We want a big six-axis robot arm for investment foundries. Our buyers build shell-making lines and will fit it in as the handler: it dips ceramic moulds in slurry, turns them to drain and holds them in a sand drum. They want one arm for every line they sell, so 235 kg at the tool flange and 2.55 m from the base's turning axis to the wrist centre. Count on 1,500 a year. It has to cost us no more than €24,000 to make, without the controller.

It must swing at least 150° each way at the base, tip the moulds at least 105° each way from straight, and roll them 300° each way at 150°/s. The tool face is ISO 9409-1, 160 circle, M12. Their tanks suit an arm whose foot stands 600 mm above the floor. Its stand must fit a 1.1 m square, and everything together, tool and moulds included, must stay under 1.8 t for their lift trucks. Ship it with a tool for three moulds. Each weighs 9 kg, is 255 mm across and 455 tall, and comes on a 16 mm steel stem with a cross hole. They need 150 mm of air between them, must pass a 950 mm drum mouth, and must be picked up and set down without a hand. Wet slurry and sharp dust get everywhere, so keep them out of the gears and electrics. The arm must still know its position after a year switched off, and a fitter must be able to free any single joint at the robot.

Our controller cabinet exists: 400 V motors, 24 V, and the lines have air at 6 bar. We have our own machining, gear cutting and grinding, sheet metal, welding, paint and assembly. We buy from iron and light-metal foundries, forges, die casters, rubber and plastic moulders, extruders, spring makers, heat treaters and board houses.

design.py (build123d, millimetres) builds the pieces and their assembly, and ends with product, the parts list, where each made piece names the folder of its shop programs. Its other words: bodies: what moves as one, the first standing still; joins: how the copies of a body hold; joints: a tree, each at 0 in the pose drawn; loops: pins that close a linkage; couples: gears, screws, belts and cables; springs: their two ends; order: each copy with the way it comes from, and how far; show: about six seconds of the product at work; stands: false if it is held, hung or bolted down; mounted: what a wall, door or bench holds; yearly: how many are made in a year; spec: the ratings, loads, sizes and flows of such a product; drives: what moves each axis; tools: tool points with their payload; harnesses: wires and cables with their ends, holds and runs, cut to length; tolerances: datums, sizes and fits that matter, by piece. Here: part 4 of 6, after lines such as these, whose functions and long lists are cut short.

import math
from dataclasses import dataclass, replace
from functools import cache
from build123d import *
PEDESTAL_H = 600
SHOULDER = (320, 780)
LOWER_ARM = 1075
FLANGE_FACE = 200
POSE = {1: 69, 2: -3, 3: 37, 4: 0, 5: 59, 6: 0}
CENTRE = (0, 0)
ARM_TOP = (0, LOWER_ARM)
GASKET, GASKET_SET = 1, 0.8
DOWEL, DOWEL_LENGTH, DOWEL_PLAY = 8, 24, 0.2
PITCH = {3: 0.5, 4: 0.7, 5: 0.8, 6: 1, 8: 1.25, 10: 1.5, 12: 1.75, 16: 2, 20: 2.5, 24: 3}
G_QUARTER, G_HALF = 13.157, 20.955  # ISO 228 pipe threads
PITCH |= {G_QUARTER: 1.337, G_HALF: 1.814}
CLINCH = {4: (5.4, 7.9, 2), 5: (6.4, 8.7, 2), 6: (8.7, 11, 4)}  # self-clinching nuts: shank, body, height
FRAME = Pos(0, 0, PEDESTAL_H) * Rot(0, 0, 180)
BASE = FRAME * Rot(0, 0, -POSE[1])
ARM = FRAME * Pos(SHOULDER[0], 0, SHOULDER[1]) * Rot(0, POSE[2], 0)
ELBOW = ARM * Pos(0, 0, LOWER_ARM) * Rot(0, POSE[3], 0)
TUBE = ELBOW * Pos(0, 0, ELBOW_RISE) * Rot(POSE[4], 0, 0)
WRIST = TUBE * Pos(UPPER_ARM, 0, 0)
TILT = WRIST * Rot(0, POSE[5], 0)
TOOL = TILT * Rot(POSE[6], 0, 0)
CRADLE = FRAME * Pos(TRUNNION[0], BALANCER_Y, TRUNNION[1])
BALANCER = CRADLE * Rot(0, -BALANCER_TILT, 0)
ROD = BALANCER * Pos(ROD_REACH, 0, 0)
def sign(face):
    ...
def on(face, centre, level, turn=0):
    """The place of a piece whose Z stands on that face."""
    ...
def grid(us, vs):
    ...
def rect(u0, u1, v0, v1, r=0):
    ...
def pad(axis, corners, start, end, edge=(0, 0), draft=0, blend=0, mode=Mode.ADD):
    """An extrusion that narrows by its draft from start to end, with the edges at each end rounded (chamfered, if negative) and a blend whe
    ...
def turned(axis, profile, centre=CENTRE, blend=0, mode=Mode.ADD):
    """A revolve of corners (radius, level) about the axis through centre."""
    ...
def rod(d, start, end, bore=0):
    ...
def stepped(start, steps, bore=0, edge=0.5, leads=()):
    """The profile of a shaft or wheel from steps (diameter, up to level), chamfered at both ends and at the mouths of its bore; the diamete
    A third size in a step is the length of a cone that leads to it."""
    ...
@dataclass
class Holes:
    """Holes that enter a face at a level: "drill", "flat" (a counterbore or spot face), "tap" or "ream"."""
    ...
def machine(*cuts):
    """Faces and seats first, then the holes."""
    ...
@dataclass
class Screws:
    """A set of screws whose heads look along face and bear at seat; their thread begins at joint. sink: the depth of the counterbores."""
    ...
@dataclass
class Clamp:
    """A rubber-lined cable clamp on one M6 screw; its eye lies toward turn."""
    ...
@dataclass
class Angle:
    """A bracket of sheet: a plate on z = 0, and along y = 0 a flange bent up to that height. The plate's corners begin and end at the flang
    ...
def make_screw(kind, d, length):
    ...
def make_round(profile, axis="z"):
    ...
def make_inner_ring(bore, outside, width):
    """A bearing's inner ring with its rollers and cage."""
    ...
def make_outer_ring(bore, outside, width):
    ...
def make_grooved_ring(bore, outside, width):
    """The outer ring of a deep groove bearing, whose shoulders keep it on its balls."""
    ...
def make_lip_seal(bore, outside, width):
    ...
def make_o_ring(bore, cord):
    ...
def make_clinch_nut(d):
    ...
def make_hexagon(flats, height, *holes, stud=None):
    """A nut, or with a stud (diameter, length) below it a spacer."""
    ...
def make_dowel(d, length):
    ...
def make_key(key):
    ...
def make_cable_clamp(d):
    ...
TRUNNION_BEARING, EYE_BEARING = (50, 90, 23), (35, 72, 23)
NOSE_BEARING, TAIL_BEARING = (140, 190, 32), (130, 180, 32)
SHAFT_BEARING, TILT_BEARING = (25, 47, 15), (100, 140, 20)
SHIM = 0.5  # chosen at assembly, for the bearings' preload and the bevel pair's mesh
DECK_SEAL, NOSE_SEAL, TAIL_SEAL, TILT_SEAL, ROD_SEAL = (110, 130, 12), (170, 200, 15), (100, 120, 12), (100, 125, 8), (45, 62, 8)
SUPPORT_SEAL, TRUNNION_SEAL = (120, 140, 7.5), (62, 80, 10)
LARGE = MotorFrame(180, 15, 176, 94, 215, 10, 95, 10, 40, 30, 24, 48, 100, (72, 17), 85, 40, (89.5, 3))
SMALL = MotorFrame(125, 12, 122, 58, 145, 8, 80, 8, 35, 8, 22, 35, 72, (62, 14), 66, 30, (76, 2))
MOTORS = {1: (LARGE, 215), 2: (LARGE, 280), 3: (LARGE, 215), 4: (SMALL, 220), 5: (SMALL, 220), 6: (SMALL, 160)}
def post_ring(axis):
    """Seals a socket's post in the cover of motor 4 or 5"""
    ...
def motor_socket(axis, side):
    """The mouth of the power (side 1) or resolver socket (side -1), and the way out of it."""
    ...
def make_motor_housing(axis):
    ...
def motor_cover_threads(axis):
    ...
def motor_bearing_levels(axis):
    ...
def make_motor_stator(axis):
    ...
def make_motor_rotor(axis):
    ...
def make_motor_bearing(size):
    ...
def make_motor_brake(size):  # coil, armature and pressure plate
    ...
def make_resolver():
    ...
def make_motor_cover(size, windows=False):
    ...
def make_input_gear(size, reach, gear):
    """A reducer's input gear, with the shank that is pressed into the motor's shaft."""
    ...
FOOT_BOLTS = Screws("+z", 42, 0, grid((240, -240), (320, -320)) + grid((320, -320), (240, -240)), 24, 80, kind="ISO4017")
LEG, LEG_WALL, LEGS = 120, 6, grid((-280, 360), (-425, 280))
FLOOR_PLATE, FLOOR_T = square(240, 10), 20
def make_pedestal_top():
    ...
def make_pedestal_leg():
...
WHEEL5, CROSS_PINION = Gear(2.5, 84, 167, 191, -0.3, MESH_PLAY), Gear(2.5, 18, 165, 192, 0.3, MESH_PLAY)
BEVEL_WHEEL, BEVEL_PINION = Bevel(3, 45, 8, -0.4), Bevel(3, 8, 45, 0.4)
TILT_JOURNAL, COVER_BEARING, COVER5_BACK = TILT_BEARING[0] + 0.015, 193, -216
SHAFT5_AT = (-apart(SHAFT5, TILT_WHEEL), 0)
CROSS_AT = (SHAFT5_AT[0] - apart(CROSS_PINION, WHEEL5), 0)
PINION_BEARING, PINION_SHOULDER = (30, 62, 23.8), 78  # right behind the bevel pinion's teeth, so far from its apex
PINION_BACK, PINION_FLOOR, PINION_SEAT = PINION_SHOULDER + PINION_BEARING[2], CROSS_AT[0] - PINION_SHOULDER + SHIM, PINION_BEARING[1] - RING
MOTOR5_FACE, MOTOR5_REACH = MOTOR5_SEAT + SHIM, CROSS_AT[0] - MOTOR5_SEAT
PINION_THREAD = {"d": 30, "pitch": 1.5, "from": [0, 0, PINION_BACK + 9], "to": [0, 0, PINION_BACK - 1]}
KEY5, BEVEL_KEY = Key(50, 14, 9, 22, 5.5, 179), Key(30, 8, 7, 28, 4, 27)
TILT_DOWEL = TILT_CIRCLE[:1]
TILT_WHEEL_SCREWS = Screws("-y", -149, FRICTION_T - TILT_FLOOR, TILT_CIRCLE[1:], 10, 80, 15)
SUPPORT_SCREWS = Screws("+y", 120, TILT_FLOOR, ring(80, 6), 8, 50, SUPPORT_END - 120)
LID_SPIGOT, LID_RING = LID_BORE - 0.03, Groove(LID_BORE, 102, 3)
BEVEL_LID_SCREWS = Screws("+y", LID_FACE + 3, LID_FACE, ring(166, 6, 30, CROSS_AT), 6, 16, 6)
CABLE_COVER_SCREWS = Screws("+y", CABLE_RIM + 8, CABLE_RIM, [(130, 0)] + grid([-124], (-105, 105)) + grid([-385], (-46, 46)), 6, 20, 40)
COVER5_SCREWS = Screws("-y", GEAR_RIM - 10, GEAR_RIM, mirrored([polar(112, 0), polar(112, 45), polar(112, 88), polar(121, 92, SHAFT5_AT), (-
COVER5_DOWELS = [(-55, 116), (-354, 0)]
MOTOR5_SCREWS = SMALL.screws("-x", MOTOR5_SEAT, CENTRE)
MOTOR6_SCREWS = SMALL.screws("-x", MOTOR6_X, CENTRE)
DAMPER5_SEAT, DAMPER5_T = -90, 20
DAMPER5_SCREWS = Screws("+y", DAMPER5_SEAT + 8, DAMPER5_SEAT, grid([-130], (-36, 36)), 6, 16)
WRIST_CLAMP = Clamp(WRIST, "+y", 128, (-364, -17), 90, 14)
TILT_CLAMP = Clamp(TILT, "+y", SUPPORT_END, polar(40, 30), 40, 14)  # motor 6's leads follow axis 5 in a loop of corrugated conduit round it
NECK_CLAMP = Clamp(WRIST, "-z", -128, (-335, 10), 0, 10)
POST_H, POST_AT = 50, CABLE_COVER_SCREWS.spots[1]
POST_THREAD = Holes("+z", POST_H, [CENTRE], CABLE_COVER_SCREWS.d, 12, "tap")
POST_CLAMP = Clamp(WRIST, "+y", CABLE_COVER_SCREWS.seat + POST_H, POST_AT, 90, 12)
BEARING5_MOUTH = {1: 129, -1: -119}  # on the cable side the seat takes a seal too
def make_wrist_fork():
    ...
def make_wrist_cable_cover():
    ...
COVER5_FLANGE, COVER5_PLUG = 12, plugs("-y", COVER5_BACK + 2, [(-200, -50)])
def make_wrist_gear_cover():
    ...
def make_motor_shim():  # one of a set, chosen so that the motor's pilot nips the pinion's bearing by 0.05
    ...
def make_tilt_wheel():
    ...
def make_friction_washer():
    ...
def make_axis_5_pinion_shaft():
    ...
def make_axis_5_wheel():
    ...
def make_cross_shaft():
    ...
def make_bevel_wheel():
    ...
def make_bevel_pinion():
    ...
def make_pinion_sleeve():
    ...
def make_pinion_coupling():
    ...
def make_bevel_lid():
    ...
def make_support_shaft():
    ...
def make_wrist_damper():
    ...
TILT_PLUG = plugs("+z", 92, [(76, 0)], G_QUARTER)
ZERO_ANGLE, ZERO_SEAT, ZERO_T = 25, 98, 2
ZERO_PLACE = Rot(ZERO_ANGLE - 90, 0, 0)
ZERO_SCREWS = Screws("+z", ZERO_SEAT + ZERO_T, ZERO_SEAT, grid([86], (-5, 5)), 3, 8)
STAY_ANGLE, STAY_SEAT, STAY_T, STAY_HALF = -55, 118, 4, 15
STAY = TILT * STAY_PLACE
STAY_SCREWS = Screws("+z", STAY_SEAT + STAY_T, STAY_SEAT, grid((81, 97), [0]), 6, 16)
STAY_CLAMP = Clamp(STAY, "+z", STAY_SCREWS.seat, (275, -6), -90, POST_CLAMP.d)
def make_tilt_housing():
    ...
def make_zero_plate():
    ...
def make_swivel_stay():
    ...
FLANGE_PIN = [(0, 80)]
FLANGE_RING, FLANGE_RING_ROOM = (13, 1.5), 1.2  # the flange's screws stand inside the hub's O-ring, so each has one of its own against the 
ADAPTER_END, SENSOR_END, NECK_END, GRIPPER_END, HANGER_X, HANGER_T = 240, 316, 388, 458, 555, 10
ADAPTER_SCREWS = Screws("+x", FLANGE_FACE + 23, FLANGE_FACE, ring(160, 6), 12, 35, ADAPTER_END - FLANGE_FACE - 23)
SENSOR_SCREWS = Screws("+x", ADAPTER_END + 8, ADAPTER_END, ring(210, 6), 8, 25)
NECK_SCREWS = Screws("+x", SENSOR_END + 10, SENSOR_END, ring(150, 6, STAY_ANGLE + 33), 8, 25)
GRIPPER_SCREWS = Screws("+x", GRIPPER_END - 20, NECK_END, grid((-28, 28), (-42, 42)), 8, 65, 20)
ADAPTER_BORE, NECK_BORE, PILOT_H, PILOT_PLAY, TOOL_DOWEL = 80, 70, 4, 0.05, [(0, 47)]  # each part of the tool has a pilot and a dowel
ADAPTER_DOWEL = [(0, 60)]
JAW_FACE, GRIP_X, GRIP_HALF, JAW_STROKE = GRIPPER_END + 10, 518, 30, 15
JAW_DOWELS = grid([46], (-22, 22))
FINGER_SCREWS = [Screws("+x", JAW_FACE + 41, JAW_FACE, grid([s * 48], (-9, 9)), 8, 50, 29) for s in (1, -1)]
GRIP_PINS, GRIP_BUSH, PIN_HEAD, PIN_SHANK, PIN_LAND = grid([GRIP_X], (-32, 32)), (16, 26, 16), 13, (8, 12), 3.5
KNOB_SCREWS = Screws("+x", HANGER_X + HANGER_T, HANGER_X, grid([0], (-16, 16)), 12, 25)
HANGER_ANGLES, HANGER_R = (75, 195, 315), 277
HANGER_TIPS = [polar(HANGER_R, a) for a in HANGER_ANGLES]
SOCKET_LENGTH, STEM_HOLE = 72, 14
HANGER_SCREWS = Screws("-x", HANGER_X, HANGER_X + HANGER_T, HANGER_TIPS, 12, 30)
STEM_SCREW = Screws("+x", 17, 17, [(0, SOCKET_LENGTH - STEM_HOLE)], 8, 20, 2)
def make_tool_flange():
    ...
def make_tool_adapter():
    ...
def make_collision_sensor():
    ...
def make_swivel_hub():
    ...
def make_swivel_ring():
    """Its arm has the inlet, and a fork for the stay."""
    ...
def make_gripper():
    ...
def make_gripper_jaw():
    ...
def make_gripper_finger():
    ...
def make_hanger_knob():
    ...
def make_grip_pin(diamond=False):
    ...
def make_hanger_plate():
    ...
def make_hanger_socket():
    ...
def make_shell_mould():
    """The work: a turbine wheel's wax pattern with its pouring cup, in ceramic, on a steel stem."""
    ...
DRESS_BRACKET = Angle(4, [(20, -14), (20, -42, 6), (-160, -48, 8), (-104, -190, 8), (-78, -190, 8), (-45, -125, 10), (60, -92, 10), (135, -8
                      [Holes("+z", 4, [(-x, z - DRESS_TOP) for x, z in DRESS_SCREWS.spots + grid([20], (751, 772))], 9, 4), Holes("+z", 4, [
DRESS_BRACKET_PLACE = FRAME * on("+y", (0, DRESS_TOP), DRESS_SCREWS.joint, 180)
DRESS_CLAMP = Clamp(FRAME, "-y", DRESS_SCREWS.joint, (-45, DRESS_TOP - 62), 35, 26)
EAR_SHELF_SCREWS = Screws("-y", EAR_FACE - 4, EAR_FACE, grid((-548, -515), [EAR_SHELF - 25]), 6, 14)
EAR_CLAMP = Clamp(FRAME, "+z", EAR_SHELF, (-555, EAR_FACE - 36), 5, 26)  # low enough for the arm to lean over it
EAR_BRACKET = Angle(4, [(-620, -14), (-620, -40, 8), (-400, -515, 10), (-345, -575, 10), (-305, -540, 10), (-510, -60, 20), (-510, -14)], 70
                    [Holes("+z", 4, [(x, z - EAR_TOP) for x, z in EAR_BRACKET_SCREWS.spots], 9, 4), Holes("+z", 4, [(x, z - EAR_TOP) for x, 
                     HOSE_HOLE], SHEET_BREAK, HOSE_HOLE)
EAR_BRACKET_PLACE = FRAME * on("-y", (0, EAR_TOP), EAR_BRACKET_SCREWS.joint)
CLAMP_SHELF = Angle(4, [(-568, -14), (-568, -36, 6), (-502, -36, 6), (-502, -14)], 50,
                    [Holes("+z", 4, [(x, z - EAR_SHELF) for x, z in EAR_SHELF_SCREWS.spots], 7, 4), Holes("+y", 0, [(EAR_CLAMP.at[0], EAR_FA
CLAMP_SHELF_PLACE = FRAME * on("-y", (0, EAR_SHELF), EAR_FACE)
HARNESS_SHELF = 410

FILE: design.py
HARNESS_BRACKET = Angle(4, [(202, -14), (202, -42, 8), (295, -42, 8), (295, -14)], 270,
                        [Holes("+z", 4, [(x, z - HARNESS_SHELF) for x, z in HARNESS_BRACKET_SCREWS.spots], 9, 4), Holes("+y", 0, [(218, 250)], CLINCH[6][0], 4, "flat")])
HARNESS_BRACKET_PLACE = FRAME * on("-y", (0, HARNESS_SHELF), HARNESS_BRACKET_SCREWS.joint)
SHOULDER_CLAMP = Clamp(FRAME, "+z", HARNESS_SHELF, (218, HARNESS_BRACKET_SCREWS.joint - 250), 60, 30)
VALVE_PLATE_X = 105
VALVE_SCREWS = Screws("-x", VALVE_PLATE_X - 9, VALVE_PLATE_X - 4, grid((70, 190), (-150, -270)), 6, 16)
VALVE_PLATE = Angle(4, [(-295, -14), (-295, -24, 6), (-170, -52, 8), (-105, -52, 8), (-105, -14)], 250,
                    [Holes("+z", 4, [(z, x - VALVE_PLATE_X) for x, z in VALVE_PLATE_SCREWS.spots], 9, 4), Holes("+y", 0, [(z, y - VALVE_PLATE_SCREWS.joint) for y, z in VALVE_SCREWS.spots], CLINCH[6][0], 4, "flat"),
                     Holes("+y", 0, [(-210, 130 - VALVE_PLATE_SCREWS.joint)], 124, 4, "flat")])
VALVE_PLATE_PLACE = ELBOW * on("+y", (VALVE_PLATE_X, 0), VALVE_PLATE_SCREWS.joint, 90)


def make_dress_bracket():
    return DRESS_BRACKET.build()


def make_ear_bracket():
    return EAR_BRACKET.build()


def make_clamp_shelf():
    return CLAMP_SHELF.build()


def make_harness_bracket():
    return HARNESS_BRACKET.build()


def make_valve_plate():
    return VALVE_PLATE.build()


VALVE_PORTS = {"air": (165, -225), "signal": (110, -235), "tool": (150, -170), "spare": (115, -172)}


def make_valve_unit():
    """Manifold with two solenoid valves, a gauge and two pressure switches; its ports pass through the plate."""
    face = VALVE_SCREWS.joint
    with BuildPart() as unit:
        pad("x", rect(58, 202, -282, -138, 8), face, face - 5)
        for name, at in VALVE_PORTS.items():
            turned("x", stepped(face - 1, [(36 if name == "signal" else 16, face + 30), (24 if name == "signal" else 13, face + 44)]), at)
            turned("x", stepped(10, [(12, 40), (17, 60), (12, face - 18), (17, face - 4)]), at)
        pad("x", rect(92, 182, -300, -158, 4), 12, -22)
        for y in (112, 160):
            pad("x", rect(y - 17, y + 17, -325, -215, 3), -22, -62)
            pad("x", rect(y - 14, y + 14, -372, -325, 5), -14, -56, edge=(3, 3))  # solenoid
            pad("x", rect(y - 13, y + 13, -366, -336, 3), -14, 34, edge=(0, 3))  # its plug
            turned("x", stepped(-118, [(14, -100), (30, -70), (16, -60)], edge=2), (y, -290 + (y - 112)))  # pressure switch
        turned("y", stepped(180, [(20, 192), (40, 214)], edge=2), (-5, -270))  # gauge
        machine(*VALVE_SCREWS.through)
    return unit.part


# ---------------------------------------------------------------- where the copies stand
MOTOR = {1: FRAME * on("-z", MOTOR1_AT, MOTOR1_SEAT, 45), 2: FRAME * on("-y", SHOULDER, MOTOR2_SEAT, -90), 3: ELBOW * on("-y", CENTRE, MOTOR3_SEAT),
         4: ELBOW * on("-x", MOTOR4_AT, MOTOR4_SEAT, -90), 5: WRIST * on("+x", CENTRE, MOTOR5_SEAT), 6: TILT * on("+x", CENTRE, MOTOR6_X)}
MOTOR_KIND = {1: ("Large", 1), 2: ("Long", 1), 3: ("Large", 2), 4: ("Wrist", 1), 5: ("Wrist", 2), 6: ("Short", 1)}
SHAFT4_AXIS = ELBOW * on("-x", SHAFT4_AT, 0, 180 / SHAFT4.teeth)
PINION4_PLACE = ELBOW * on("-x", MOTOR4_AT, MOTOR4_SEAT, -180 / SHAFT4.teeth * WHEEL4.teeth / PINION4.teeth)
TUBE_AXIS = TUBE * on("-x", CENTRE, 0)
SHAFT5_TURN = (180 + POSE[5] * TILT_WHEEL.teeth) / SHAFT5.teeth
SHAFT5_AXIS = WRIST * on("-y", SHAFT5_AT, 0, SHAFT5_TURN)
CROSS_TURN = (180 - SHAFT5_TURN * WHEEL5.teeth) / CROSS_PINION.teeth
CROSS_AXIS = WRIST * on("-y", CROSS_AT, 0, CROSS_TURN)
BEVEL_PINION_PLACE = WRIST * on("-x", CENTRE, CROSS_AT[0], 180 + CROSS_TURN * BEVEL_WHEEL.teeth / BEVEL_PINION.teeth)
SHAFT_BEARINGS = [axis * Pos(0, 0, level) for axis, levels in ((SHAFT4_AXIS, (143, 241)), (SHAFT5_AXIS, (101, COVER_BEARING)), (CROSS_AXIS, (-107, COVER_BEARING))) for level in levels]
EARTH_STUD = BASE * on("-x", EARTH_STUD_AT, BOX_FRONT)
EARTH_WASHERS = [BASE * on("-z", *EARTH_SCREW.spots, EARTH_SCREW.joint), EARTH_STUD * Pos(0, 0, BOX_T)]
JAWS = [TOOL, TOOL * Rot(180, 0, 0)]
# Each dowel with the piece that it is pressed into.
DOWELS = [(seat, link * on(face, s, level - sign(face) * DOWEL_LENGTH / 2)) for seat, link, face, level, spots in (
    ("Elbow housing-1", ELBOW, "-x", CASE4_RIM, COVER4_DOWELS), ("Wrist fork-1", WRIST, "-y", GEAR_RIM, COVER5_DOWELS), ("Arm tube-1", TUBE, "+x", TUBE_END, WRIST_DOWEL),
    ("Tube shaft-1", TUBE, "+x", TUBE_SEAT, TUBE_DOWEL), ("Tilt wheel-1", TILT, "+y", TILT_WHEEL_SCREWS.joint, TILT_DOWEL), ("Reducer 6 carrier-1", TOOL, "+x", HUB6_FACE, HUB6_DOWEL),
    ("Reducer 1 carrier-1", BASE, "-z", CARRIER1_FACE, CARRIER1_DOWEL), ("Collision sensor-1", TOOL, "-x", ADAPTER_END, ADAPTER_DOWEL), ("Collision sensor-1", TOOL, "+x", SENSOR_END, TOOL_DOWEL), ("Gripper-1", TOOL, "-x", NECK_END, TOOL_DOWEL),
    *[(f"Gripper finger-{k}", jaw, "-x", JAW_FACE, JAW_DOWELS) for k, jaw in enumerate(JAWS, 1)]) for s in spots]
SOCKETS = [TOOL * on("+x", at, HANGER_X + HANGER_T, angle) for at, angle in zip(HANGER_TIPS, HANGER_ANGLES)]
SIDES = (("+y", 1), ("-y", -1))
HARNESS_CLAMPS = {
    "base": BASE_CLAMP, "deck": DECK_CLAMP, "shoulder": SHOULDER_CLAMP, "arm low": ARM_LOW_CLAMP, "arm top": ARM_TOP_CLAMP, "nose": NOSE_CLAMP,
    "frame": FRAME_CLAMP, "dress": DRESS_CLAMP, "ear": EAR_CLAMP, "dress low": ARM_DRESS_CLAMPS[0], "dress top": ARM_DRESS_CLAMPS[1], "dress nose": NOSE_DRESS_CLAMP,
    "dress side": SIDE_CLAMP, "case": CASE4_CLAMP, "tail": TAIL_CLAMP, "tube": TUBE_CLAMP, "wrist": WRIST_CLAMP, "tilt": TILT_CLAMP}
LINE_CLAMPS = {"elbow": LINE_CLAMP, "neck": NECK_CLAMP, "post": POST_CLAMP, "stay": STAY_CLAMP}
CLAMPS = HARNESS_CLAMPS | LINE_CLAMPS
# Screws are of class 12.9 (foot bolts 8.8), torqued, and set with thread lock, which also seals those that reach into oil.
# Oil reaches the screw holes of the lower arm's top and of the tilt wheel: the face of reducer 3's carrier and the heads of the wheel's screws are set in flange sealant.
# Covers without a gasket or O-ring seat metal to metal, in flange sealant. The last "Oil plug" only blanks a spare port of the pocket cover
SCREWS = {
    "Foot bolt": [(BASE, FOOT_BOLTS)], "Reducer 1 carrier screw": [(BASE, CARRIER1_SCREWS)], "Reducer 1 case screw": [(FRAME, CASE1_SCREWS)], "Box screw": [(BASE, BOX_SCREWS)], "Bottom screw": [(BASE, BOTTOM_SCREWS)],
    "Lid screw": [(BASE, LID_SCREWS)], "Panel screw": [(BASE, PANEL_SCREWS)], "Connector screw": [(BASE, REGULATOR_SCREWS)],
    "Motor 1 screw": [(FRAME, MOTOR1_SCREWS)], "Motor 2 screw": [(FRAME, MOTOR2_SCREWS)], "Motor 3 screw": [(ELBOW, MOTOR3_SCREWS)],
    "Motor 4 screw": [(ELBOW, MOTOR4_SCREWS)], "Motor 5 screw": [(WRIST, MOTOR5_SCREWS)], "Motor 6 screw": [(TILT, MOTOR6_SCREWS)],
    "Cradle screw": [(FRAME, CRADLE_SCREWS)], "Reducer 2 case screw": [(FRAME, CASE2_SCREWS)], "Reducer 2 carrier screw": [(ARM, HUB2_SCREWS)],
    "Board screw": [(FRAME, BOARD_SCREWS)], "Button board screw": [(FRAME, BUTTON_BOARD_SCREWS)], "Pocket screw": [(FRAME, POCKET_SCREWS)], "Hatch screw": [(FRAME, HATCH_SCREWS), (FRAME, GUARD_SCREWS)],
    "Bracket screw": [(FRAME, s) for s in (DRESS_SCREWS, EAR_BRACKET_SCREWS, HARNESS_BRACKET_SCREWS)], "Shelf screw": [(FRAME, EAR_SHELF_SCREWS)],
    "Valve plate screw": [(ELBOW, VALVE_PLATE_SCREWS)], "Valve screw": [(ELBOW, VALVE_SCREWS)],

    "Piston screw": [(ROD, PISTON_SCREW)], "End cover screw": [(BALANCER, END_SCREWS)], "Cap screw": [(BALANCER, END_CAP_SCREWS)], "Trunnion screw": [(BALANCER, s) for s in TRUNNION_SCREWS], "Eye screw": [(ARM, EYE_SCREW)],
    "Damper screw": [(ARM * place, DAMPER_SCREW) for place in DAMPER2_PLACES + DAMPER3_PLACES],
    "Reducer 3 case screw": [(ELBOW, CASE3_SCREWS)], "Reducer 3 carrier screw": [(ARM * Pos(0, 0, LOWER_ARM), HUB3_SCREWS)], "Gear case screw": [(ELBOW, COVER4_SCREWS)], "Nose plate screw": [(ELBOW, NOSE_PLATE_SCREWS)],
    "Wrist screw": [(TUBE, WRIST_SCREWS)], "Tube cover screw": [(TUBE, TUBE_COVER_SCREWS)], "Bevel lid screw": [(WRIST, BEVEL_LID_SCREWS)], "Gear cover screw": [(WRIST, COVER5_SCREWS)],
    "Cable cover screw": [(WRIST, replace(CABLE_COVER_SCREWS, spots=[s for s in CABLE_COVER_SCREWS.spots if s != POST_AT]))], "Wrist damper screw": [(WRIST, DAMPER5_SCREWS)], "Tilt wheel screw": [(TILT, TILT_WHEEL_SCREWS)], "Support screw": [(TILT, SUPPORT_SCREWS)],
    "Reducer 6 case screw": [(TILT, CASE6_SCREWS)], "Flange screw": [(TOOL, HUB6_SCREWS)], "Adapter screw": [(TOOL, ADAPTER_SCREWS)], "Sensor screw": [(TOOL, SENSOR_SCREWS)], "Neck screw": [(TOOL, NECK_SCREWS)],
    "Gripper screw": [(TOOL, GRIPPER_SCREWS)], "Finger screw": [(TOOL, s) for s in FINGER_SCREWS], "Knob screw": [(TOOL, KNOB_SCREWS)], "Hanger screw": [(TOOL, HANGER_SCREWS)],
    "Stem screw": [(place, STEM_SCREW) for place in SOCKETS], "Clamp screw": [(c.link, c.screw) for c in CLAMPS.values()], "Small oil plug": [(TILT, TILT_PLUG)],
    "Socket screw": [(BASE, SOCKET_SCREWS), (BASE, BLANK_SCREWS)], "Signal screw": [(BASE, SIGNAL_SCREWS)], "Stop screw": [(FRAME, STOP_SCREW)], "Tube screw": [(TUBE, TUBE_SCREWS)],
    "Drain plug": [(BASE, DRAIN_PLUG)], "Earth screw": [(BASE, EARTH_SCREW)], "Grommet screw": [(FRAME, GROMMET_SCREWS)], "Stay screw": [(STAY, STAY_SCREWS)],
    "Grease screw": [(FRAME, EAR_GREASE), *[(ROD, s) for s in EYE_GREASE]], "Zero plate screw": [(TILT * ZERO_PLACE, ZERO_SCREWS)],
    "Oil plug": [*[(FRAME, p) for p in FRAME_PLUGS], (ARM, ARM_PLUG), *[(ELBOW, p) for p in (*ELBOW_PLUGS, COVER4_PLUG)], (WRIST, COVER5_PLUG), (FRAME, POCKET_PLUG)]}


def cover_place(axis):
    return MOTOR[axis] * Pos(0, 0, -MOTORS[axis][1]) * Rot(180, 0, 0)


SCREWS["Large cover screw"] = [(cover_place(axis), LARGE.cover_screws) for axis in (1, 2, 3)]
SCREWS["Small cover screw"] = [(cover_place(axis), SMALL.cover_screws) for axis in (4, 5, 6)]


# Each piece of sheet with its thickness and the screws that go into its clinch nuts.
CLINCHED = {
    "Box frame-1": (BASE, BOX_T, [PANEL_SCREWS, LID_SCREWS]), "Connector plate-1": (BASE, BOX_T, [SOCKET_SCREWS, BLANK_SCREWS, REGULATOR_SCREWS]),
    "Dress bracket-1": (FRAME, DRESS_BRACKET.t, [DRESS_CLAMP.screw]), "Ear bracket-1": (FRAME, EAR_BRACKET.t, [EAR_SHELF_SCREWS]), "Clamp shelf-1": (FRAME, CLAMP_SHELF.t, [EAR_CLAMP.screw]),
    "Harness bracket-1": (FRAME, HARNESS_BRACKET.t, [SHOULDER_CLAMP.screw]), "Valve plate-1": (ELBOW, VALVE_PLATE.t, [VALVE_SCREWS]), "Swivel stay-1": (STAY, STAY_T, [STAY_CLAMP.screw])}
NUTS = {d: [(sheet, link * place * Pos(0, 0, -abs(s.seat - s.joint) - t) * Rot(180, 0, 0)) for sheet, (link, t, sets) in CLINCHED.items() for s in sets if s.d == d for place in s.places] for d in CLINCH}
DAMPER_PLACES = [ARM * place for place in DAMPER2_PLACES + DAMPER3_PLACES] + [WRIST * on("+y", at, DAMPER5_SEAT) for at in DAMPER5_SCREWS.spots]


def fitted(name):
    return [link * place * make_screw(s.kind, s.d, s.length) for link, s in SCREWS[name] for place in s.places]


def each(piece, places):
    return [place * piece for place in places]


def in_motors(piece, axes, *levels):
    return [MOTOR[axis] * Pos(0, 0, level) * piece for axis in axes for level in levels or [0]]


def clamps(d):
    return [c.place * make_cable_clamp(d) for c in CLAMPS.values() if c.d == d]


if __name__ == "__main__":
    assembly = Compound(children=[
        *each(make_floor_plate(), [BASE * Pos(x, y, -PEDESTAL_H) for x, y in LEGS]),  # Floor plate
        *each(make_pedestal_leg(), [BASE * Pos(x, y, FLOOR_T - PEDESTAL_H) for x, y in LEGS]),  # Pedestal leg
        BASE * make_pedestal_top(),  # Pedestal top-1
        BASE * make_base(),  # Base-1
        *each(make_round(rod(44, 0, 4, 25)), [BASE * p * Pos(0, 0, -4) for p in FOOT_BOLTS.places]),  # Foot washer
        *each(make_round(rod(12, 0, CAP_WASHER_T, 6.4)), [BALANCER * p * Pos(0, 0, -CAP_WASHER_T) for p in END_CAP_SCREWS.places]),  # Cap washer
        BASE * Pos(0, 0, BOTTOM_SCREWS.seat) * make_bottom_plate(),  # Bottom plate-1
        BASE * make_box_wall(),  # Box wall-1
        BASE * make_box_frame(),  # Box frame-1
        BASE * Pos(0, 0, BOX_HIGH - (FOAM - FOAM_SET) / 2) * make_lid_gasket(),  # Lid gasket-1
        BASE * Pos(0, 0, BOX_HIGH + FOAM_SET) * make_box_lid(),  # Box lid-1
        EARTH_STUD * make_round([(0, 0), (3, 0), (3, 15.4), (2.4, 16), (0, 16)]),  # Earth stud-1
        *each(make_round(rod(11, 0, LOCK_WASHER_T, 6.4)), EARTH_WASHERS),  # Earth washer
        EARTH_STUD * Pos(0, 0, BOX_T + LOCK_WASHER_T) * make_hexagon(10, 5.2, Holes("+z", 5.2, [CENTRE], 6, 5.2)),  # Earth nut-1
        BASE * on("+x", CENTRE, BOX_REAR - (GASKET + GASKET_SET) / 2) * make_panel_gasket(),  # Panel gasket-1
        BASE * on("+x", CENTRE, PANEL_FACE) * make_connector_plate(),  # Connector plate-1
        *each(make_blanking_plate(), [BASE * on("-x", at, PANEL_FACE) for at in SPARE_PORTS]),  # Blanking plate
        *each(make_clinch_nut(4), [place for _, place in NUTS[4]]),  # Clinch nut M4
        *each(make_clinch_nut(5), [place for _, place in NUTS[5]]),  # Clinch nut M5
        *each(make_clinch_nut(6), [place for _, place in NUTS[6]]),  # Clinch nut M6
        *each(make_heavy_connector(), [BASE * on("-x", at, PANEL_FACE, 180) for at in (POWER_PORT, CUSTOMER_PORT)]),  # Heavy connector
        BASE * on("-x", SIGNAL_PORT, PANEL_FACE) * make_signal_connector(),  # Signal connector-1
        BASE * on("-x", AIR_PORT, PANEL_FACE, 180) * make_filter_regulator(),  # Filter regulator-1
        BASE * make_reducer1_carrier(),  # Reducer 1 carrier-1
        BASE * Pos(*OIL_WAY, CARRIER1_FACE + OIL_RING_ROOM / 2) * make_o_ring(*OIL_RING),  # Drain O-ring-1
        BASE * make_cable_tube(),  # Cable tube-1
        BASE * Pos(0, 0, TUBE_RING.level) * make_o_ring(104.5, 3),  # Cable tube O-ring-1
        FRAME * make_reducer1_case(),  # Reducer 1 case-1
        FRAME * Rot(0, 0, MOTOR1_ANGLE + 180 / CENTRE_GEAR.teeth) * make_centre_gear(),  # Centre gear-1
        FRAME * on("-z", MOTOR1_AT, MOTOR1_SEAT, MOTOR1_ANGLE + 180) * make_axis_1_pinion(),  # Axis 1 pinion-1
        *each(make_o_ring(339.3, 5.7), [FRAME * Pos(0, 0, FRAME_FACE + 9), FRAME * on("+y", SHOULDER, CASE2_FACE + 9)]),  # Large reducer O-ring
        FRAME * make_frame(),  # Frame-1
        FRAME * Pos(0, 0, GEAR_ROOF) * make_inner_ring(*CENTRE_BEARING),  # Centre bearing inner-1
        FRAME * Pos(0, 0, GEAR_ROOF) * make_grooved_ring(*CENTRE_BEARING),  # Centre bearing outer-1
        FRAME * on("-z", CENTRE, DECK_SEAL_FLOOR) * make_lip_seal(*DECK_SEAL),  # Deck seal-1
        FRAME * Pos(*STOP_PIN_AT, STOP_PIN_SEAT) * make_stop_pin(),  # Stop pin-1
        FRAME * on("+y", MEASUREMENT_BOARD_AT, BOARD_LEVEL, 180) * make_measurement_board(),  # Measurement board-1
        FRAME * on("+y", BUTTON_BOARD_AT, BUTTON_BOARD_LEVEL, 180) * make_brake_release_board(),  # Brake release board-1
        *each(make_board_spacer(), [FRAME * on("+y", at, BOARD_LEVEL) for at in BUTTON_BOARD_SCREWS.spots]),  # Board spacer
        FRAME * on("-y", CENTRE, POCKET_RIM + (GASKET + GASKET_SET) / 2) * make_pocket_gasket(),  # Pocket gasket-1
        FRAME * make_pocket_cover(),  # Pocket cover-1
        FRAME * on("+y", HATCH_AT, HATCH_FACE, 180) * make_battery_hatch(),  # Battery hatch-1
        FRAME * on("+y", HATCH_AT, COVER_TOP - (GASKET - GASKET_SET) / 2) * make_hatch_gasket(),  # Hatch gasket-1
        FRAME * on("+x", GROMMET_AT, GROMMET_X) * make_pocket_grommet(),  # Pocket grommet-1
        FRAME * on("+x", GROMMET_AT, GROMMET_X) * make_potting(),  # Potting-1
        *each(make_round(rod(8, 0, GROMMET_SET, 5.3)), [FRAME * on("-x", at, GROMMET_PAD) for at in GROMMET_SCREWS.spots]),  # Grommet sleeve
        FRAME * on("+x", GROMMET_AT, GROMMET_SCREWS.seat) * make_grommet_plate(),  # Grommet plate-1
        FRAME * on("-y", HATCH_AT, HATCH_FACE) * make_battery(),  # Battery-1
        FRAME * on("+y", BUTTON_BOARD_AT, COVER_TOP, 180) * make_button_guard(),  # Button guard-1
        *each(make_button_cap(), [FRAME * on("+y", at, COVER_TOP - CAP_SUNK) for at in from_board(BUTTON_BOARD_AT, BUTTONS)]),  # Button cap
        DRESS_BRACKET_PLACE * make_dress_bracket(),  # Dress bracket-1
        EAR_BRACKET_PLACE * make_ear_bracket(),  # Ear bracket-1
        CLAMP_SHELF_PLACE * make_clamp_shelf(),  # Clamp shelf-1
        HARNESS_BRACKET_PLACE * make_harness_bracket(),  # Harness bracket-1
        FRAME * make_cradle(),  # Cradle-1
        *each(make_dowel(12, 28), [FRAME * Pos(*at, SHELF - 14) for at in CRADLE_DOWELS] + [TOOL * on("+x", FLANGE_PIN[0], FLANGE_FACE - 14)]),  # Dowel 12
        BALANCER * make_balancer_housing(),  # Balancer housing-1
        BALANCER * make_balancer_end_cover(),  # Balancer end cover-1
        BALANCER * on("-x", CENTRE, END_CAP_FACE, 20) * make_balancer_cap(),  # Balancer cap-1
        BALANCER * on("+x", CENTRE, BALANCER_NOSE - 8) * make_rod_bush(),  # Rod bush-1
        BALANCER * on("-x", CENTRE, BALANCER_NOSE) * make_lip_seal(*ROD_SEAL),  # Rod seal-1
        ROD * on("-y", CENTRE, EYE_WIDTH / 2 - 1) * make_lip_seal(*ROD_SEAL),  # Rod seal-2
        BALANCER * on("-x", CENTRE, SPRING_SEAT) * make_spring(*OUTER_SPRING),  # Outer spring-1
        BALANCER * on("-x", CENTRE, SPRING_SEAT) * make_spring(*MIDDLE_SPRING),  # Middle spring-1
        BALANCER * on("-x", CENTRE, SPRING_SEAT) * make_spring(*INNER_SPRING),  # Inner spring-1
        *each(make_trunnion_pin(), [BALANCER * on(t.face, CENTRE, t.joint) for t in TRUNNION_SCREWS]),  # Trunnion pin
        *each(make_trunnion_spacer(), [BALANCER * on(face, CENTRE, s * BOSS_FACE) for face, s in SIDES]),  # Trunnion spacer
        *each(make_round(rod(62, 0, TRUNNION_SHIM, 50.2)), [BALANCER * on(face, CENTRE, s * (EAR_SHOULDER - TRUNNION_SHIM)) for face, s in SIDES]),  # Trunnion shim
        *each(make_lip_seal(*TRUNNION_SEAL), [CRADLE * on(face, CENTRE, s * (EAR_IN + 0.5)) for face, s in SIDES]),  # Trunnion seal
        *each(make_inner_ring(*TRUNNION_BEARING), [BALANCER * on(face, CENTRE, s * EAR_SHOULDER) for face, s in SIDES]),  # Trunnion bearing inner
        *each(make_outer_ring(*TRUNNION_BEARING), [CRADLE * on(face, CENTRE, s * EAR_SHOULDER) for face, s in SIDES]),  # Trunnion bearing outer
        *each(make_round([(42, -11), (45, -11), (45, 0, 1), (0, 0), (0, -3), (42, -3)]), [CRADLE * on(face, CENTRE, s * EAR_OUT) for face, s in SIDES]),  # Trunnion cap
        ROD * make_piston_rod(),  # Piston rod-1
        ROD * make_piston(),  # Piston-1
        ROD * make_rod_eye(),  # Rod eye-1
        ROD * on("+x", CENTRE, EYE_END + 30) * make_round(stepped(-60, [(24, 0)], edge=0.6)),  # Eye stud-1
        ROD * on("+y", CENTRE, -EYE_BEARING[2] / 2) * make_outer_ring(*EYE_BEARING),  # Eye bearing outer-1
        ROD * on("+y", CENTRE, -EYE_BEARING[2] / 2) * make_inner_ring(*EYE_BEARING),  # Eye bearing inner-1
        ROD * on("-y", CENTRE, -EYE_BEARING[2] / 2) * make_eye_ring(),  # Eye ring-1
        *each(make_eye_spacer(), [ROD * on(face, CENTRE, s * EYE_BEARING[2] / 2) for face, s in SIDES]),  # Eye spacer
        ROD * on("-y", CENTRE, 0) * make_eye_pin(),  # Eye pin-1
        FRAME * make_reducer2_case(),  # Reducer 2 case-1
        ARM * make_reducer2_carrier(),  # Reducer 2 carrier-1
        ARM * on("+y", CENTRE, HUB2_RING.level) * make_o_ring(221, 2),  # Hub 2 O-ring-1
        MOTOR[2] * make_input_gear(LARGE, INPUT2.start, INPUT2),  # Reducer 2 input gear-1
        ARM * make_lower_arm(),  # Lower arm-1
        *each(make_damper(), [ARM * place for place in DAMPER2_PLACES + DAMPER3_PLACES]),  # Damper
        *each(make_round(DAMPER_SLEEVE), DAMPER_PLACES),  # Damper sleeve
        *each(make_washer_plate(), [ARM * on("-y", ARM_TOP, HUB3_SCREWS.seat + WASHER_T, a) for a in CLUSTER_ANGLES]),  # Washer plate
        ARM * Pos(0, 0, LOWER_ARM) * make_reducer3_carrier(),  # Reducer 3 carrier-1
        ARM * on("+y", ARM_TOP, HUB3_RING.level) * make_o_ring(266, 3),  # Hub 3 O-ring-1
        ELBOW * make_reducer3_case(),  # Reducer 3 case-1
        MOTOR[3] * make_input_gear(LARGE, INPUT3.start, INPUT3),  # Reducer 3 input gear-1
        ELBOW * on("+y", CENTRE, CASE3_FACE + 8) * make_o_ring(276, 3.53),  # Reducer 3 O-ring-1
        ELBOW * make_elbow_housing(),  # Elbow housing-1
        ELBOW * on("+y", NOSE_PLATE_AT, NOSE_PLATE_SCREWS.joint) * make_nose_plate(),  # Nose plate-1
        ELBOW * make_gear_case_cover(),  # Gear case cover-1
        VALVE_PLATE_PLACE * make_valve_plate(),  # Valve plate-1
        ELBOW * make_valve_unit(),  # Valve unit-1
        PINION4_PLACE * make_axis_4_pinion(),  # Axis 4 pinion-1
        SHAFT4_AXIS * make_axis_4_wheel(),  # Axis 4 wheel-1
        SHAFT4_AXIS * make_axis_4_pinion_shaft(),  # Axis 4 pinion shaft-1
        SHAFT4_AXIS * make_key(KEY4),  # Axis 4 key-1
        *each(make_inner_ring(*SHAFT_BEARING), SHAFT_BEARINGS),  # Shaft bearing inner
        *each(make_outer_ring(*SHAFT_BEARING), SHAFT_BEARINGS),  # Shaft bearing outer
        *each(make_round(rod(46.8, 0, SHIM, 37)), [SHAFT_BEARINGS[k] * Pos(0, 0, -SHIM if k == 4 else SHAFT_BEARING[2]) for k in (1, 3, 4, 5)]),  # Bearing shim
        TILT * on("+y", CENTRE, BEARING5 + TILT_BEARING[2]) * make_round(rod(120, 0, SHIM, 100.2)),  # Tilt shim-1
        TUBE_AXIS * Pos(0, 0, TAIL_BEARING[2] - TAIL_SHOULDER) * make_round(rod(160, 0, SHIM, 130.2)),  # Tail shim-1

        TUBE_AXIS * make_tube_shaft(),  # Tube shaft-1
        TUBE_AXIS * make_tube_wheel(),  # Tube wheel-1
        TUBE_AXIS * make_tube_spacer(),  # Tube spacer-1
        TUBE_AXIS * make_key(TUBE_KEY),  # Tube key-1
        TUBE_AXIS * Pos(*LOCKNUT_THREAD["to"]) * make_locknut(*KM21),  # Locknut-1
        TUBE * on("+x", CENTRE, NOSE_SHOULDER) * make_inner_ring(*NOSE_BEARING),  # Nose bearing inner-1
        TUBE * on("+x", CENTRE, NOSE_SHOULDER) * make_outer_ring(*NOSE_BEARING),  # Nose bearing outer-1
        TUBE * on("-x", CENTRE, TAIL_SHOULDER) * make_inner_ring(*TAIL_BEARING),  # Tail bearing inner-1
        TUBE * on("-x", CENTRE, TAIL_SHOULDER) * make_outer_ring(*TAIL_BEARING),  # Tail bearing outer-1
        TUBE * on("-x", CENTRE, NOSE - 2) * make_lip_seal(*NOSE_SEAL),  # Nose seal-1
        TUBE * on("+x", CENTRE, -302) * make_lip_seal(*TAIL_SEAL),  # Tail seal-1
        TUBE * make_arm_tube(),  # Arm tube-1
        TUBE * on("+y", CENTRE, CHANNEL_TOP) * make_tube_cover(),  # Tube cover-1
        *each(make_dowel(DOWEL, DOWEL_LENGTH), [place for _, place in DOWELS]),  # Dowel 8
        WRIST * make_wrist_fork(),  # Wrist fork-1
        WRIST * make_wrist_cable_cover(),  # Wrist cable cover-1
        WRIST * on("+y", POST_AT, CABLE_COVER_SCREWS.seat) * make_hexagon(10, POST_H, POST_THREAD, stud=(CABLE_COVER_SCREWS.d, CABLE_COVER_SCREWS.length)),  # Line post-1
        WRIST * make_wrist_gear_cover(),  # Wrist gear cover-1
        WRIST * on("+y", CROSS_AT, 0) * make_bevel_lid(),  # Bevel lid-1
        WRIST * on("+y", CROSS_AT, LID_RING.level) * make_o_ring(140, 3),  # Bevel lid O-ring-1
        WRIST * on("+y", CENTRE, DAMPER5_SEAT) * make_wrist_damper(),  # Wrist damper-1
        BEVEL_PINION_PLACE * make_bevel_pinion(),  # Bevel pinion-1
        BEVEL_PINION_PLACE * Pos(0, 0, PINION_SHOULDER) * make_inner_ring(*PINION_BEARING),  # Pinion bearing inner-1
        BEVEL_PINION_PLACE * Pos(0, 0, PINION_SHOULDER) * make_outer_ring(*PINION_BEARING),  # Pinion bearing outer-1
        BEVEL_PINION_PLACE * Pos(0, 0, PINION_SHOULDER - SHIM) * make_round(rod(61.8, 0, SHIM, 50)),  # Pinion shim-1
        BEVEL_PINION_PLACE * Pos(0, 0, PINION_BACK) * make_locknut(*KM6),  # Pinion nut-1
        BEVEL_PINION_PLACE * make_pinion_sleeve(),  # Pinion sleeve-1
        BEVEL_PINION_PLACE * on("-z", CENTRE, MOTOR5_REACH) * make_pinion_coupling(),  # Pinion coupling-1
        MOTOR[5] * make_motor_shim(),  # Motor shim-1
        CROSS_AXIS * make_bevel_wheel(),  # Bevel wheel-1
        CROSS_AXIS * make_cross_shaft(),  # Cross shaft-1
        CROSS_AXIS * make_key(BEVEL_KEY),  # Bevel key-1
        SHAFT5_AXIS * make_axis_5_wheel(),  # Axis 5 wheel-1
        SHAFT5_AXIS * make_axis_5_pinion_shaft(),  # Axis 5 pinion shaft-1
        SHAFT5_AXIS * make_key(KEY5),  # Axis 5 key-1
        *each(make_outer_ring(*TILT_BEARING), [WRIST * on(face, CENTRE, s * BEARING5) for face, s in SIDES]),  # Tilt bearing outer
        *each(make_inner_ring(*TILT_BEARING), [TILT * on(face, CENTRE, s * BEARING5) for face, s in SIDES]),  # Tilt bearing inner
        *each(make_lip_seal(*TILT_SEAL), [WRIST * on(face, CENTRE, s * (BEARING5 - TILT_SEAL[2] - 0.5)) for face, s in SIDES]),  # Tilt seal
        WRIST * on("-y", CENTRE, BEARING5_MOUTH[1] - 0.5) * make_lip_seal(*SUPPORT_SEAL),  # Support seal-1
        TILT * make_tilt_housing(),  # Tilt housing-1
        TILT * ZERO_PLACE * Pos(0, 0, ZERO_SEAT) * make_zero_plate(),  # Zero plate-1
        TILT * on("-y", CENTRE, 0) * make_tilt_wheel(),  # Tilt wheel-1
        TILT * on("-y", CENTRE, TILT_WHEEL_SCREWS.joint) * make_friction_washer(),  # Friction washer-1
        TILT * on("+y", CENTRE, 0) * make_support_shaft(),  # Support shaft-1
        TILT * make_reducer6_case(),  # Reducer 6 case-1
        TILT * on("+x", CENTRE, CASE6_FACE - 6) * make_o_ring(150, 2),  # Reducer 6 O-ring-1
        TOOL * make_reducer6_carrier(),  # Reducer 6 carrier-1
        TOOL * on("+x", CENTRE, HUB6_RING.level) * make_o_ring(146, 2),  # Hub 6 O-ring-1
        *each(make_o_ring(*FLANGE_RING), [TOOL * on("+x", s, HUB6_FACE + FLANGE_RING_ROOM / 2) for s in HUB6_SCREWS.spots]),  # Flange O-ring
        MOTOR[6] * make_input_gear(SMALL, INPUT6.start, INPUT6),  # Reducer 6 input gear-1
        TOOL * make_tool_flange(),  # Tool flange-1
        TOOL * make_tool_adapter(),  # Tool adapter-1
        TOOL * make_collision_sensor(),  # Collision sensor-1
        TOOL * make_swivel_hub(),  # Swivel hub-1
        STAY * make_swivel_ring(),  # Swivel ring-1
        STAY * Pos(0, 0, STAY_SEAT) * make_swivel_stay(),  # Swivel stay-1
        TOOL * make_gripper(),  # Gripper-1
        *each(make_gripper_jaw(), JAWS),  # Gripper jaw
        *each(make_gripper_finger(), JAWS),  # Gripper finger
        *each(make_round(stepped(0, [(GRIP_BUSH[1] + 0.03, GRIP_BUSH[2])], GRIP_BUSH[0] + 0.025, 1)), [jaw * on("+y", at, GRIP_HALF) for jaw in JAWS for at in GRIP_PINS]),  # Grip bush
        TOOL * make_hanger_knob(),  # Hanger knob-1
        *each(make_grip_pin(), [TOOL * on(face, GRIP_PINS[0], s * GRIP_HALF) for face, s in SIDES]),  # Grip pin
        *each(make_grip_pin(diamond=True), [TOOL * on(face, GRIP_PINS[1], s * GRIP_HALF) for face, s in SIDES]),  # Diamond pin
        TOOL * on("+x", CENTRE, HANGER_X) * make_hanger_plate(),  # Hanger plate-1
        *each(make_hanger_socket(), SOCKETS),  # Hanger socket
        *each(make_shell_mould(), [place * Pos(0, 0, SOCKET_LENGTH) for place in SOCKETS]),  # Shell mould
        *in_motors(make_motor_housing(1), (1, 3)),  # Large motor housing
        *in_motors(make_motor_stator(1), (1, 3)),  # Large motor stator
        *in_motors(make_motor_rotor(1), (1, 3)),  # Large motor rotor
        *in_motors(make_motor_bearing(LARGE), (1, 3), *motor_bearing_levels(1)),  # Large motor bearing
        *in_motors(make_motor_brake(LARGE), (1, 3), 22 - MOTORS[1][1]),  # Large motor brake
        *in_motors(make_resolver(), (1, 3), 2 - MOTORS[1][1]),  # Large motor resolver
        *in_motors(make_motor_housing(2), [2]),  # Long motor housing
        *in_motors(make_motor_stator(2), [2]),  # Long motor stator
        *in_motors(make_motor_rotor(2), [2]),  # Long motor rotor
        *in_motors(make_motor_bearing(LARGE), [2], *motor_bearing_levels(2)),  # Long motor bearing
        *in_motors(make_motor_brake(LARGE), [2], 22 - MOTORS[2][1]),  # Long motor brake
        *in_motors(make_resolver(), [2], 2 - MOTORS[2][1]),  # Long motor resolver
        *in_motors(make_motor_housing(4), (4, 5)),  # Wrist motor housing
        *in_motors(make_motor_stator(4), (4, 5)),  # Wrist motor stator
        *in_motors(make_motor_rotor(4), (4, 5)),  # Wrist motor rotor
        *in_motors(make_motor_bearing(SMALL), (4, 5), *motor_bearing_levels(4)),  # Wrist motor bearing
        *in_motors(make_motor_brake(SMALL), (4, 5), 22 - MOTORS[4][1]),  # Wrist motor brake
        *in_motors(make_resolver(), (4, 5), 2 - MOTORS[4][1]),  # Wrist motor resolver
        *in_motors(make_motor_housing(6), [6]),  # Short motor housing
        *in_motors(make_motor_stator(6), [6]),  # Short motor stator
        *in_motors(make_motor_rotor(6), [6]),  # Short motor rotor
        *in_motors(make_motor_bearing(SMALL), [6], *motor_bearing_levels(6)),  # Short motor bearing
        *in_motors(make_motor_brake(SMALL), [6], 22 - MOTORS[6][1]),  # Short motor brake
        *in_motors(make_resolver(), [6], 2 - MOTORS[6][1]),  # Short motor resolver
        *each(make_motor_cover(LARGE), [cover_place(axis) for axis in (1, 2, 3)]),  # Large motor cover
        *each(make_motor_cover(SMALL, True), [cover_place(axis) for axis in (4, 5)]),  # Wrist motor cover
        cover_place(6) * make_motor_cover(SMALL),  # Short motor cover-1
        *in_motors(make_o_ring(*LARGE.o_ring), (1, 2, 3), LARGE.pilot_h / 2),  # Large motor O-ring
        *in_motors(make_o_ring(*SMALL.o_ring), (4, 5, 6), SMALL.pilot_h / 2),  # Small motor O-ring
        *each(make_o_ring(18, 2), [MOTOR[axis] * Pos(*motor_socket(axis, side)[0][:2], post_ring(axis).level) for axis in (4, 5) for side in (1, -1)]),  # Socket O-ring
        *clamps(10),  # Cable clamp 10
        *clamps(12),  # Cable clamp 12
        *clamps(14),  # Cable clamp 14
        *clamps(20),  # Cable clamp 20
        *clamps(26),  # Cable clamp 26
        *clamps(30),  # Cable clamp 30
        *clamps(38),  # Cable clamp 38
        *fitted("Foot bolt"),  # Foot bolt
        *fitted("Reducer 1 carrier screw"),  # Reducer 1 carrier screw
        *fitted("Reducer 1 case screw"),  # Reducer 1 case screw
        *fitted("Box screw"),  # Box screw
        *fitted("Bottom screw"),  # Bottom screw
        *fitted("Lid screw"),  # Lid screw
        *fitted("Panel screw"),  # Panel screw
        *fitted("Connector screw"),  # Connector screw
        *fitted("Motor 1 screw"),  # Motor 1 screw
        *fitted("Motor 2 screw"),  # Motor 2 screw
        *fitted("Motor 3 screw"),  # Motor 3 screw
        *fitted("Motor 4 screw"),  # Motor 4 screw
        *fitted("Motor 5 screw"),  # Motor 5 screw
        *fitted("Motor 6 screw"),  # Motor 6 screw
        *fitted("Cradle screw"),  # Cradle screw
        *fitted("Reducer 2 case screw"),  # Reducer 2 case screw
        *fitted("Reducer 2 carrier screw"),  # Reducer 2 carrier screw
        *fitted("Board screw"),  # Board screw
        *fitted("Button board screw"),  # Button board screw
        *fitted("Pocket screw"),  # Pocket screw
        *fitted("Hatch screw"),  # Hatch screw
        *fitted("Bracket screw"),  # Bracket screw
        *fitted("Shelf screw"),  # Shelf screw
        *fitted("Valve plate screw"),  # Valve plate screw
        *fitted("Valve screw"),  # Valve screw
        *fitted("Piston screw"),  # Piston screw
        *fitted("End cover screw"),  # End cover screw
        *fitted("Cap screw"),  # Cap screw
        *fitted("Trunnion screw"),  # Trunnion screw
        *fitted("Eye screw"),  # Eye screw
        *fitted("Damper screw"),  # Damper screw
        *fitted("Reducer 3 case screw"),  # Reducer 3 case screw
        *fitted("Reducer 3 carrier screw"),  # Reducer 3 carrier screw
        *fitted("Gear case screw"),  # Gear case screw
        *fitted("Nose plate screw"),  # Nose plate screw
        *fitted("Wrist screw"),  # Wrist screw
        *fitted("Tube cover screw"),  # Tube cover screw
        *fitted("Bevel lid screw"),  # Bevel lid screw
        *fitted("Gear cover screw"),  # Gear cover screw
        *fitted("Cable cover screw"),  # Cable cover screw
        *fitted("Wrist damper screw"),  # Wrist damper screw
        *fitted("Tilt wheel screw"),  # Tilt wheel screw
        *fitted("Support screw"),  # Support screw
        *fitted("Reducer 6 case screw"),  # Reducer 6 case screw
        *fitted("Flange screw"),  # Flange screw
        *fitted("Adapter screw"),  # Adapter screw
        *fitted("Sensor screw"),  # Sensor screw
        *fitted("Neck screw"),  # Neck screw
        *fitted("Gripper screw"),  # Gripper screw
        *fitted("Finger screw"),  # Finger screw
        *fitted("Knob screw"),  # Knob screw
        *fitted("Hanger screw"),  # Hanger screw
        *fitted("Stem screw"),  # Stem screw
        *fitted("Clamp screw"),  # Clamp screw
        *fitted("Small oil plug"),  # Small oil plug
        *fitted("Oil plug"),  # Oil plug
        *fitted("Large cover screw"),  # Large cover screw
        *fitted("Small cover screw"),  # Small cover screw
        *fitted("Socket screw"),  # Socket screw
        *fitted("Signal screw"),  # Signal screw
        *fitted("Stop screw"),  # Stop screw
        *fitted("Tube screw"),  # Tube screw
        *fitted("Grease screw"),  # Grease screw
        *fitted("Zero plate screw"),  # Zero plate screw
        *fitted("Drain plug"),  # Drain plug
        *fitted("Earth screw"),  # Earth screw
        *fitted("Grommet screw"),  # Grommet screw
        *fitted("Stay screw"),  # Stay screw
    ])


# ---------------------------------------------------------------- pieces
ORANGE, GREY, DARK = "#e8620f paint", "#b9b7b4 paint", "#45484c paint"
IRON, CAST_ALUMINIUM, MILD, GEAR_STEEL = "ductile iron", "aluminium A356", "mild steel S235", "case-hardening steel 16MnCr5"


def made(material, finish, *names, **more):
    return {name: {"folder": name.lower().replace(" ", "_"), "material": material, "finish": finish, **more} for name in names}


def bought(what, grams, finish="steel", material="steel", threads=()):
    return {"bought": what, "grams": grams, "finish": finish, "material": material, **({"threads": list(threads)} if threads else {})}


def bearing(name, what, grams):
    return {f"{name} {ring}": bought(what, round(grams * share)) for ring, share in (("inner", 0.6), ("outer", 0.4))}


def seal(size, grams):
    return bought("radial shaft seal %dx%dx%d FKM" % size, grams, "black rubber", "rubber FKM")


def motor(kind, axis, what, *grams):
    looks = {"housing": (ORANGE, "aluminium"), "stator": ("copper", "steel"), "rotor": ("steel", "steel"), "bearing": ("steel", "steel"), "brake": ("blackened steel", "steel"), "resolver": ("brass", "steel")}
    return {f"{kind} motor {part}": bought(what, g, *look, motor_cover_threads(axis).threads() if part == "housing" else ()) for (part, look), g in zip(looks.items(), grams)}


def locknut(size, thread, width, grams):
    return bought(f"shaft nut M{thread['d']}x{thread['pitch']} with locking screw, sizes of {size}", grams, threads=[thread | {"male": False, "from": [0, 0, width], "to": [0, 0, 0]}])


def male(d, length):
    return {"male": True, "d": d, "pitch": PITCH[d], "from": [0, 0, 0], "to": [0, 0, -length]}


def screw_piece(s):
    if s.kind == "DIN908":
        return bought(f"magnetic screw plug DIN 908 G{'1/2' if s.d == G_HALF else '1/4'} with sealing ring", 45 if s.d == G_HALF else 15, ORANGE, threads=[male(s.d, s.length)])
    if s.kind == "DIN906":
        return bought("magnetic taper plug DIN 906 R1/2", 22, "zinc steel", threads=[male(s.d, s.length)])
    return {"bought": f"{s.kind} M{s.d}x{s.length:g}"}


PAINTED_OVER = [f"{name} screw" for name in ("Reducer 1 case", "Motor 1", "Motor 2", "Motor 3", "Motor 4", "Cradle", "Pocket", "Hatch", "End cover", "Cap", "Gear case", "Nose plate", "Wrist", "Tube cover",
                                             "Gear cover", "Large cover", "Small cover", "Stop", "Grease")]
REDUCER1 = "hollow cycloidal reducer RV-320C with centre gear and main bearings, ratio 35.6"
REDUCER2 = "cycloidal reducer RV-550F with input gear and main bearings, ratio 242.73"
REDUCER3 = "cycloidal reducer RV-410F with input gear and main bearings, ratio 270.176"
REDUCER6 = "cycloidal reducer RV-70F with input gear and main bearings, ratio 125.8"
BEVEL_SET = "spiral bevel reducer set, matched and lapped, 8 to 45 teeth, module 3"
SWIVEL = "hollow rotary feed-through for a robot's tool, 3 air ways and 6 slip rings, size 120"
GRIPPER = "pneumatic parallel gripper, spring-closed, size 125, 900 N and 15 mm a jaw"
PIECES = {
    **made(IRON, ORANGE, "Base", "Frame", "Cradle", "Balancer housing", "Balancer end cover", "Rod eye", "Lower arm", "Elbow housing", "Arm tube", "Wrist fork", "Tilt housing"),
    **made(IRON, "cast iron", "Piston"),
    **made(CAST_ALUMINIUM, ORANGE, "Pocket cover", "Gear case cover", "Wrist cable cover", "Wrist gear cover", "Large motor cover", "Wrist motor cover", "Short motor cover"),
    **made("aluminium 6061-T6", ORANGE, "Tube cover"), **made("ABS", "#e8620f plastic", "Balancer cap"), **made("aluminium 6061-T6", "aluminium", "Bevel lid", "Tool adapter", "Gripper finger"),
    **made(MILD, GREY, "Floor plate", "Pedestal leg", "Pedestal top"), **made(MILD, DARK, "Dress bracket", "Ear bracket", "Clamp shelf", "Harness bracket"), **made(MILD, ORANGE, "Battery hatch", "Nose plate"),
    **made(MILD, "zinc steel", "Bottom plate", "Box wall", "Box lid", "Connector plate", "Valve plate"),
    **made("structural steel S355", ORANGE, "Stop pin"), **made("steel C45", "steel", "Cable tube", "Trunnion spacer", "Eye spacer", "Eye ring", "Tube spacer", "Support shaft"), **made("steel C45", "zinc steel", "Washer plate"),
    **made("alloy steel 42CrMo4", "steel", "Trunnion pin", "Eye pin"), **made("alloy steel 42CrMo4", "steel", "Tube shaft", threads=[{"male": True, **LOCKNUT_THREAD}]), **made("alloy steel 42CrMo4", "nickel", "Tool flange"),
    **made("hardened shaft steel", "chrome", "Piston rod"), **made("phosphor bronze", "bronze", "Rod bush"), **made("spring steel", "blackened steel", "Outer spring", "Middle spring", "Inner spring"),
    **made(GEAR_STEEL, "steel", "Axis 1 pinion", "Axis 4 pinion", "Axis 4 wheel", "Axis 4 pinion shaft", "Tube wheel", "Cross shaft", "Axis 5 wheel", "Axis 5 pinion shaft", "Tilt wheel"),
    **made("rubber NBR", "black rubber", "Pocket gasket", "Hatch gasket", "Pocket grommet", "Button guard", "Button cap"), **made("rubber NBR", "#d9d48a rubber", "Damper", "Wrist damper"),
    **made("FR4", "green plastic", "Measurement board", "Brake release board"),
    **made("stainless steel 304", "stainless steel", "Hanger knob", "Hanger plate", "Hanger socket", "Zero plate", "Motor shim"), **made("steel C45", "steel", "Pinion sleeve"), **made(MILD, "black paint", "Blanking plate"),
    **made(GEAR_STEEL, "steel", "Pinion coupling"), **made(MILD, "zinc steel", "Box frame", "Grommet plate", "Swivel stay"), **made("rubber NBR", "black rubber", "Panel gasket"), **made("foam", "black rubber", "Lid gasket"),
    "Shell mould": bought("ceramic shell mould on its wax pattern and stem, the foundry's work", 9000, "#e6e4de paint", "ceramic") | {"prop": True},
    # Motors: rated power, rated torque and top speed.
    **motor("Large", 1, "AC servo motor 4.5 kW 20 N m 4500 rpm with resolver and 24 V brake 44 N m", 4300, 8900, 5600, 280, 3600, 160),
    **motor("Long", 2, "AC servo motor 6 kW 30 N m 4000 rpm with resolver and 24 V brake 60 N m", 5200, 14200, 9300, 280, 3600, 160),
    **motor("Wrist", 4, "AC servo motor 3.3 kW 18 N m 3000 rpm with resolver and 24 V brake 36 N m", 1900, 4600, 4100, 110, 1000, 160),
    **motor("Short", 6, "AC servo motor 2.2 kW 7 N m 4500 rpm with resolver and 24 V brake 15 N m", 1500, 2400, 2300, 110, 1000, 160),
    "Reducer 1 case": bought(REDUCER1, 25000, ORANGE), "Reducer 1 carrier": bought(REDUCER1, 50000, threads=CARRIER1_SCREWS.tapped.threads()), "Centre gear": bought(REDUCER1, 10500),
    "Reducer 2 case": bought(REDUCER2, 25000), "Reducer 2 carrier": bought(REDUCER2, 62000, threads=HUB2_SCREWS.tapped.threads()), "Reducer 2 input gear": bought(REDUCER2, 1600),
    "Reducer 3 case": bought(REDUCER3, 14000), "Reducer 3 carrier": bought(REDUCER3, 36000, threads=HUB3_SCREWS.tapped.threads()), "Reducer 3 input gear": bought(REDUCER3, 1000),
    "Reducer 6 case": bought(REDUCER6, 3800, "blackened steel"), "Reducer 6 carrier": bought(REDUCER6, 7500, "blackened steel", threads=HUB6_SCREWS.tapped.threads()), "Reducer 6 input gear": bought(REDUCER6, 380),
    "Bevel wheel": bought(BEVEL_SET, 1950), "Bevel pinion": bought(BEVEL_SET, 240, threads=[{"male": True, **PINION_THREAD}]),
    **bearing("Trunnion bearing", "spherical roller bearing 22210 50x90x23", 630), **bearing("Eye bearing", "spherical roller bearing 22207 35x72x23", 440),
    **bearing("Nose bearing", "taper roller bearing 32928 140x190x32", 2550), **bearing("Tail bearing", "taper roller bearing 32926 130x180x32", 2400),
    **bearing("Shaft bearing", "taper roller bearing 32005 25x47x15", 110), **bearing("Tilt bearing", "angular contact ball bearing 71920 100x140x20", 800),
    **bearing("Pinion bearing", "double-row angular contact ball bearing 3206 30x62x23.8", 290), "Support seal": seal(SUPPORT_SEAL, 50), "Trunnion seal": seal(TRUNNION_SEAL, 32),
    **bearing("Centre bearing", "deep groove ball bearing 61826 130x165x18", 930), "Deck seal": seal(DECK_SEAL, 70), "Nose seal": seal(NOSE_SEAL, 190), "Tail seal": seal(TAIL_SEAL, 65), "Tilt seal": seal(TILT_SEAL, 55), "Rod seal": seal(ROD_SEAL, 18),
    "Trunnion cap": bought("end cap seal 90x11, rubber on steel", 60, ORANGE, "rubber NBR"),
    "Large reducer O-ring": {"bought": "ORING 339.3x5.7"}, "Reducer 3 O-ring": {"bought": "ORING 276x3.53"}, "Reducer 6 O-ring": {"bought": "ORING 150x2"},
    "Large motor O-ring": {"bought": "ORING 89.5x3"}, "Small motor O-ring": {"bought": "ORING 76x2"}, "Cable tube O-ring": {"bought": "ORING 104.5x3"}, "Bevel lid O-ring": {"bought": "ORING 140x3"},
    "Hub 2 O-ring": {"bought": "ORING 221x2"}, "Hub 3 O-ring": {"bought": "ORING 266x3"}, "Hub 6 O-ring": {"bought": "ORING 146x2"}, "Socket O-ring": {"bought": "ORING 18x2"}, "Drain O-ring": {"bought": "ORING %dx%d" % OIL_RING},
    "Flange O-ring": {"bought": "ORING %gx%g" % FLANGE_RING},
    "Foot washer": {"bought": "ISO7089 M24"}, "Cap washer": {"bought": "ISO7089 M6"}, **{f"Clinch nut M{d}": {"bought": f"CLINCH M{d}"} for d in CLINCH},
    "Earth stud": {"bought": "STUD M6x16"}, "Earth nut": {"bought": "ISO4032 M6"}, "Earth washer": bought("serrated lock washer DIN 6798 A 6.4", 0.4, "zinc steel"),
    "Grommet sleeve": bought("spacer sleeve 5.3x8x5", 1.1, "zinc steel"), "Potting": bought("two-part polyurethane potting resin", 25, "black plastic", "resin"),
    "Damper sleeve": bought("flanged compression limiter M6, 8.4 x 8", 3, "zinc steel"),
    "Dowel 12": {"bought": "ISO2338 12x28"}, "Dowel 8": {"bought": f"ISO2338 {DOWEL}x{DOWEL_LENGTH}"}, "Eye stud": {"bought": "ROD M24x60"},
    "Grip pin": bought("hardened locating pin DIN 6321 B 16x13, round", 24), "Diamond pin": bought("hardened locating pin DIN 6321 C 16x13, flattened", 18),
    **{name: bought(f"parallel key DIN 6885 {k.width}x{k.height}x{k.length}", round(k.width * k.height * k.length / 140)) for name, k in (("Axis 4 key", KEY4), ("Tube key", TUBE_KEY), ("Axis 5 key", KEY5), ("Bevel key", BEVEL_KEY))},
    "Bearing shim": bought("shim ring DIN 988 37x47x0.5", 3), "Tilt shim": bought("shim ring DIN 988 100x120x0.5", 14),
    "Tail shim": bought("shim ring DIN 988 130x160x0.5", 27), "Trunnion shim": bought("shim ring DIN 988 50x62x1", 8), "Grip bush": bought("hardened drill bush DIN 179 %dx%dx%d" % GRIP_BUSH, 41),
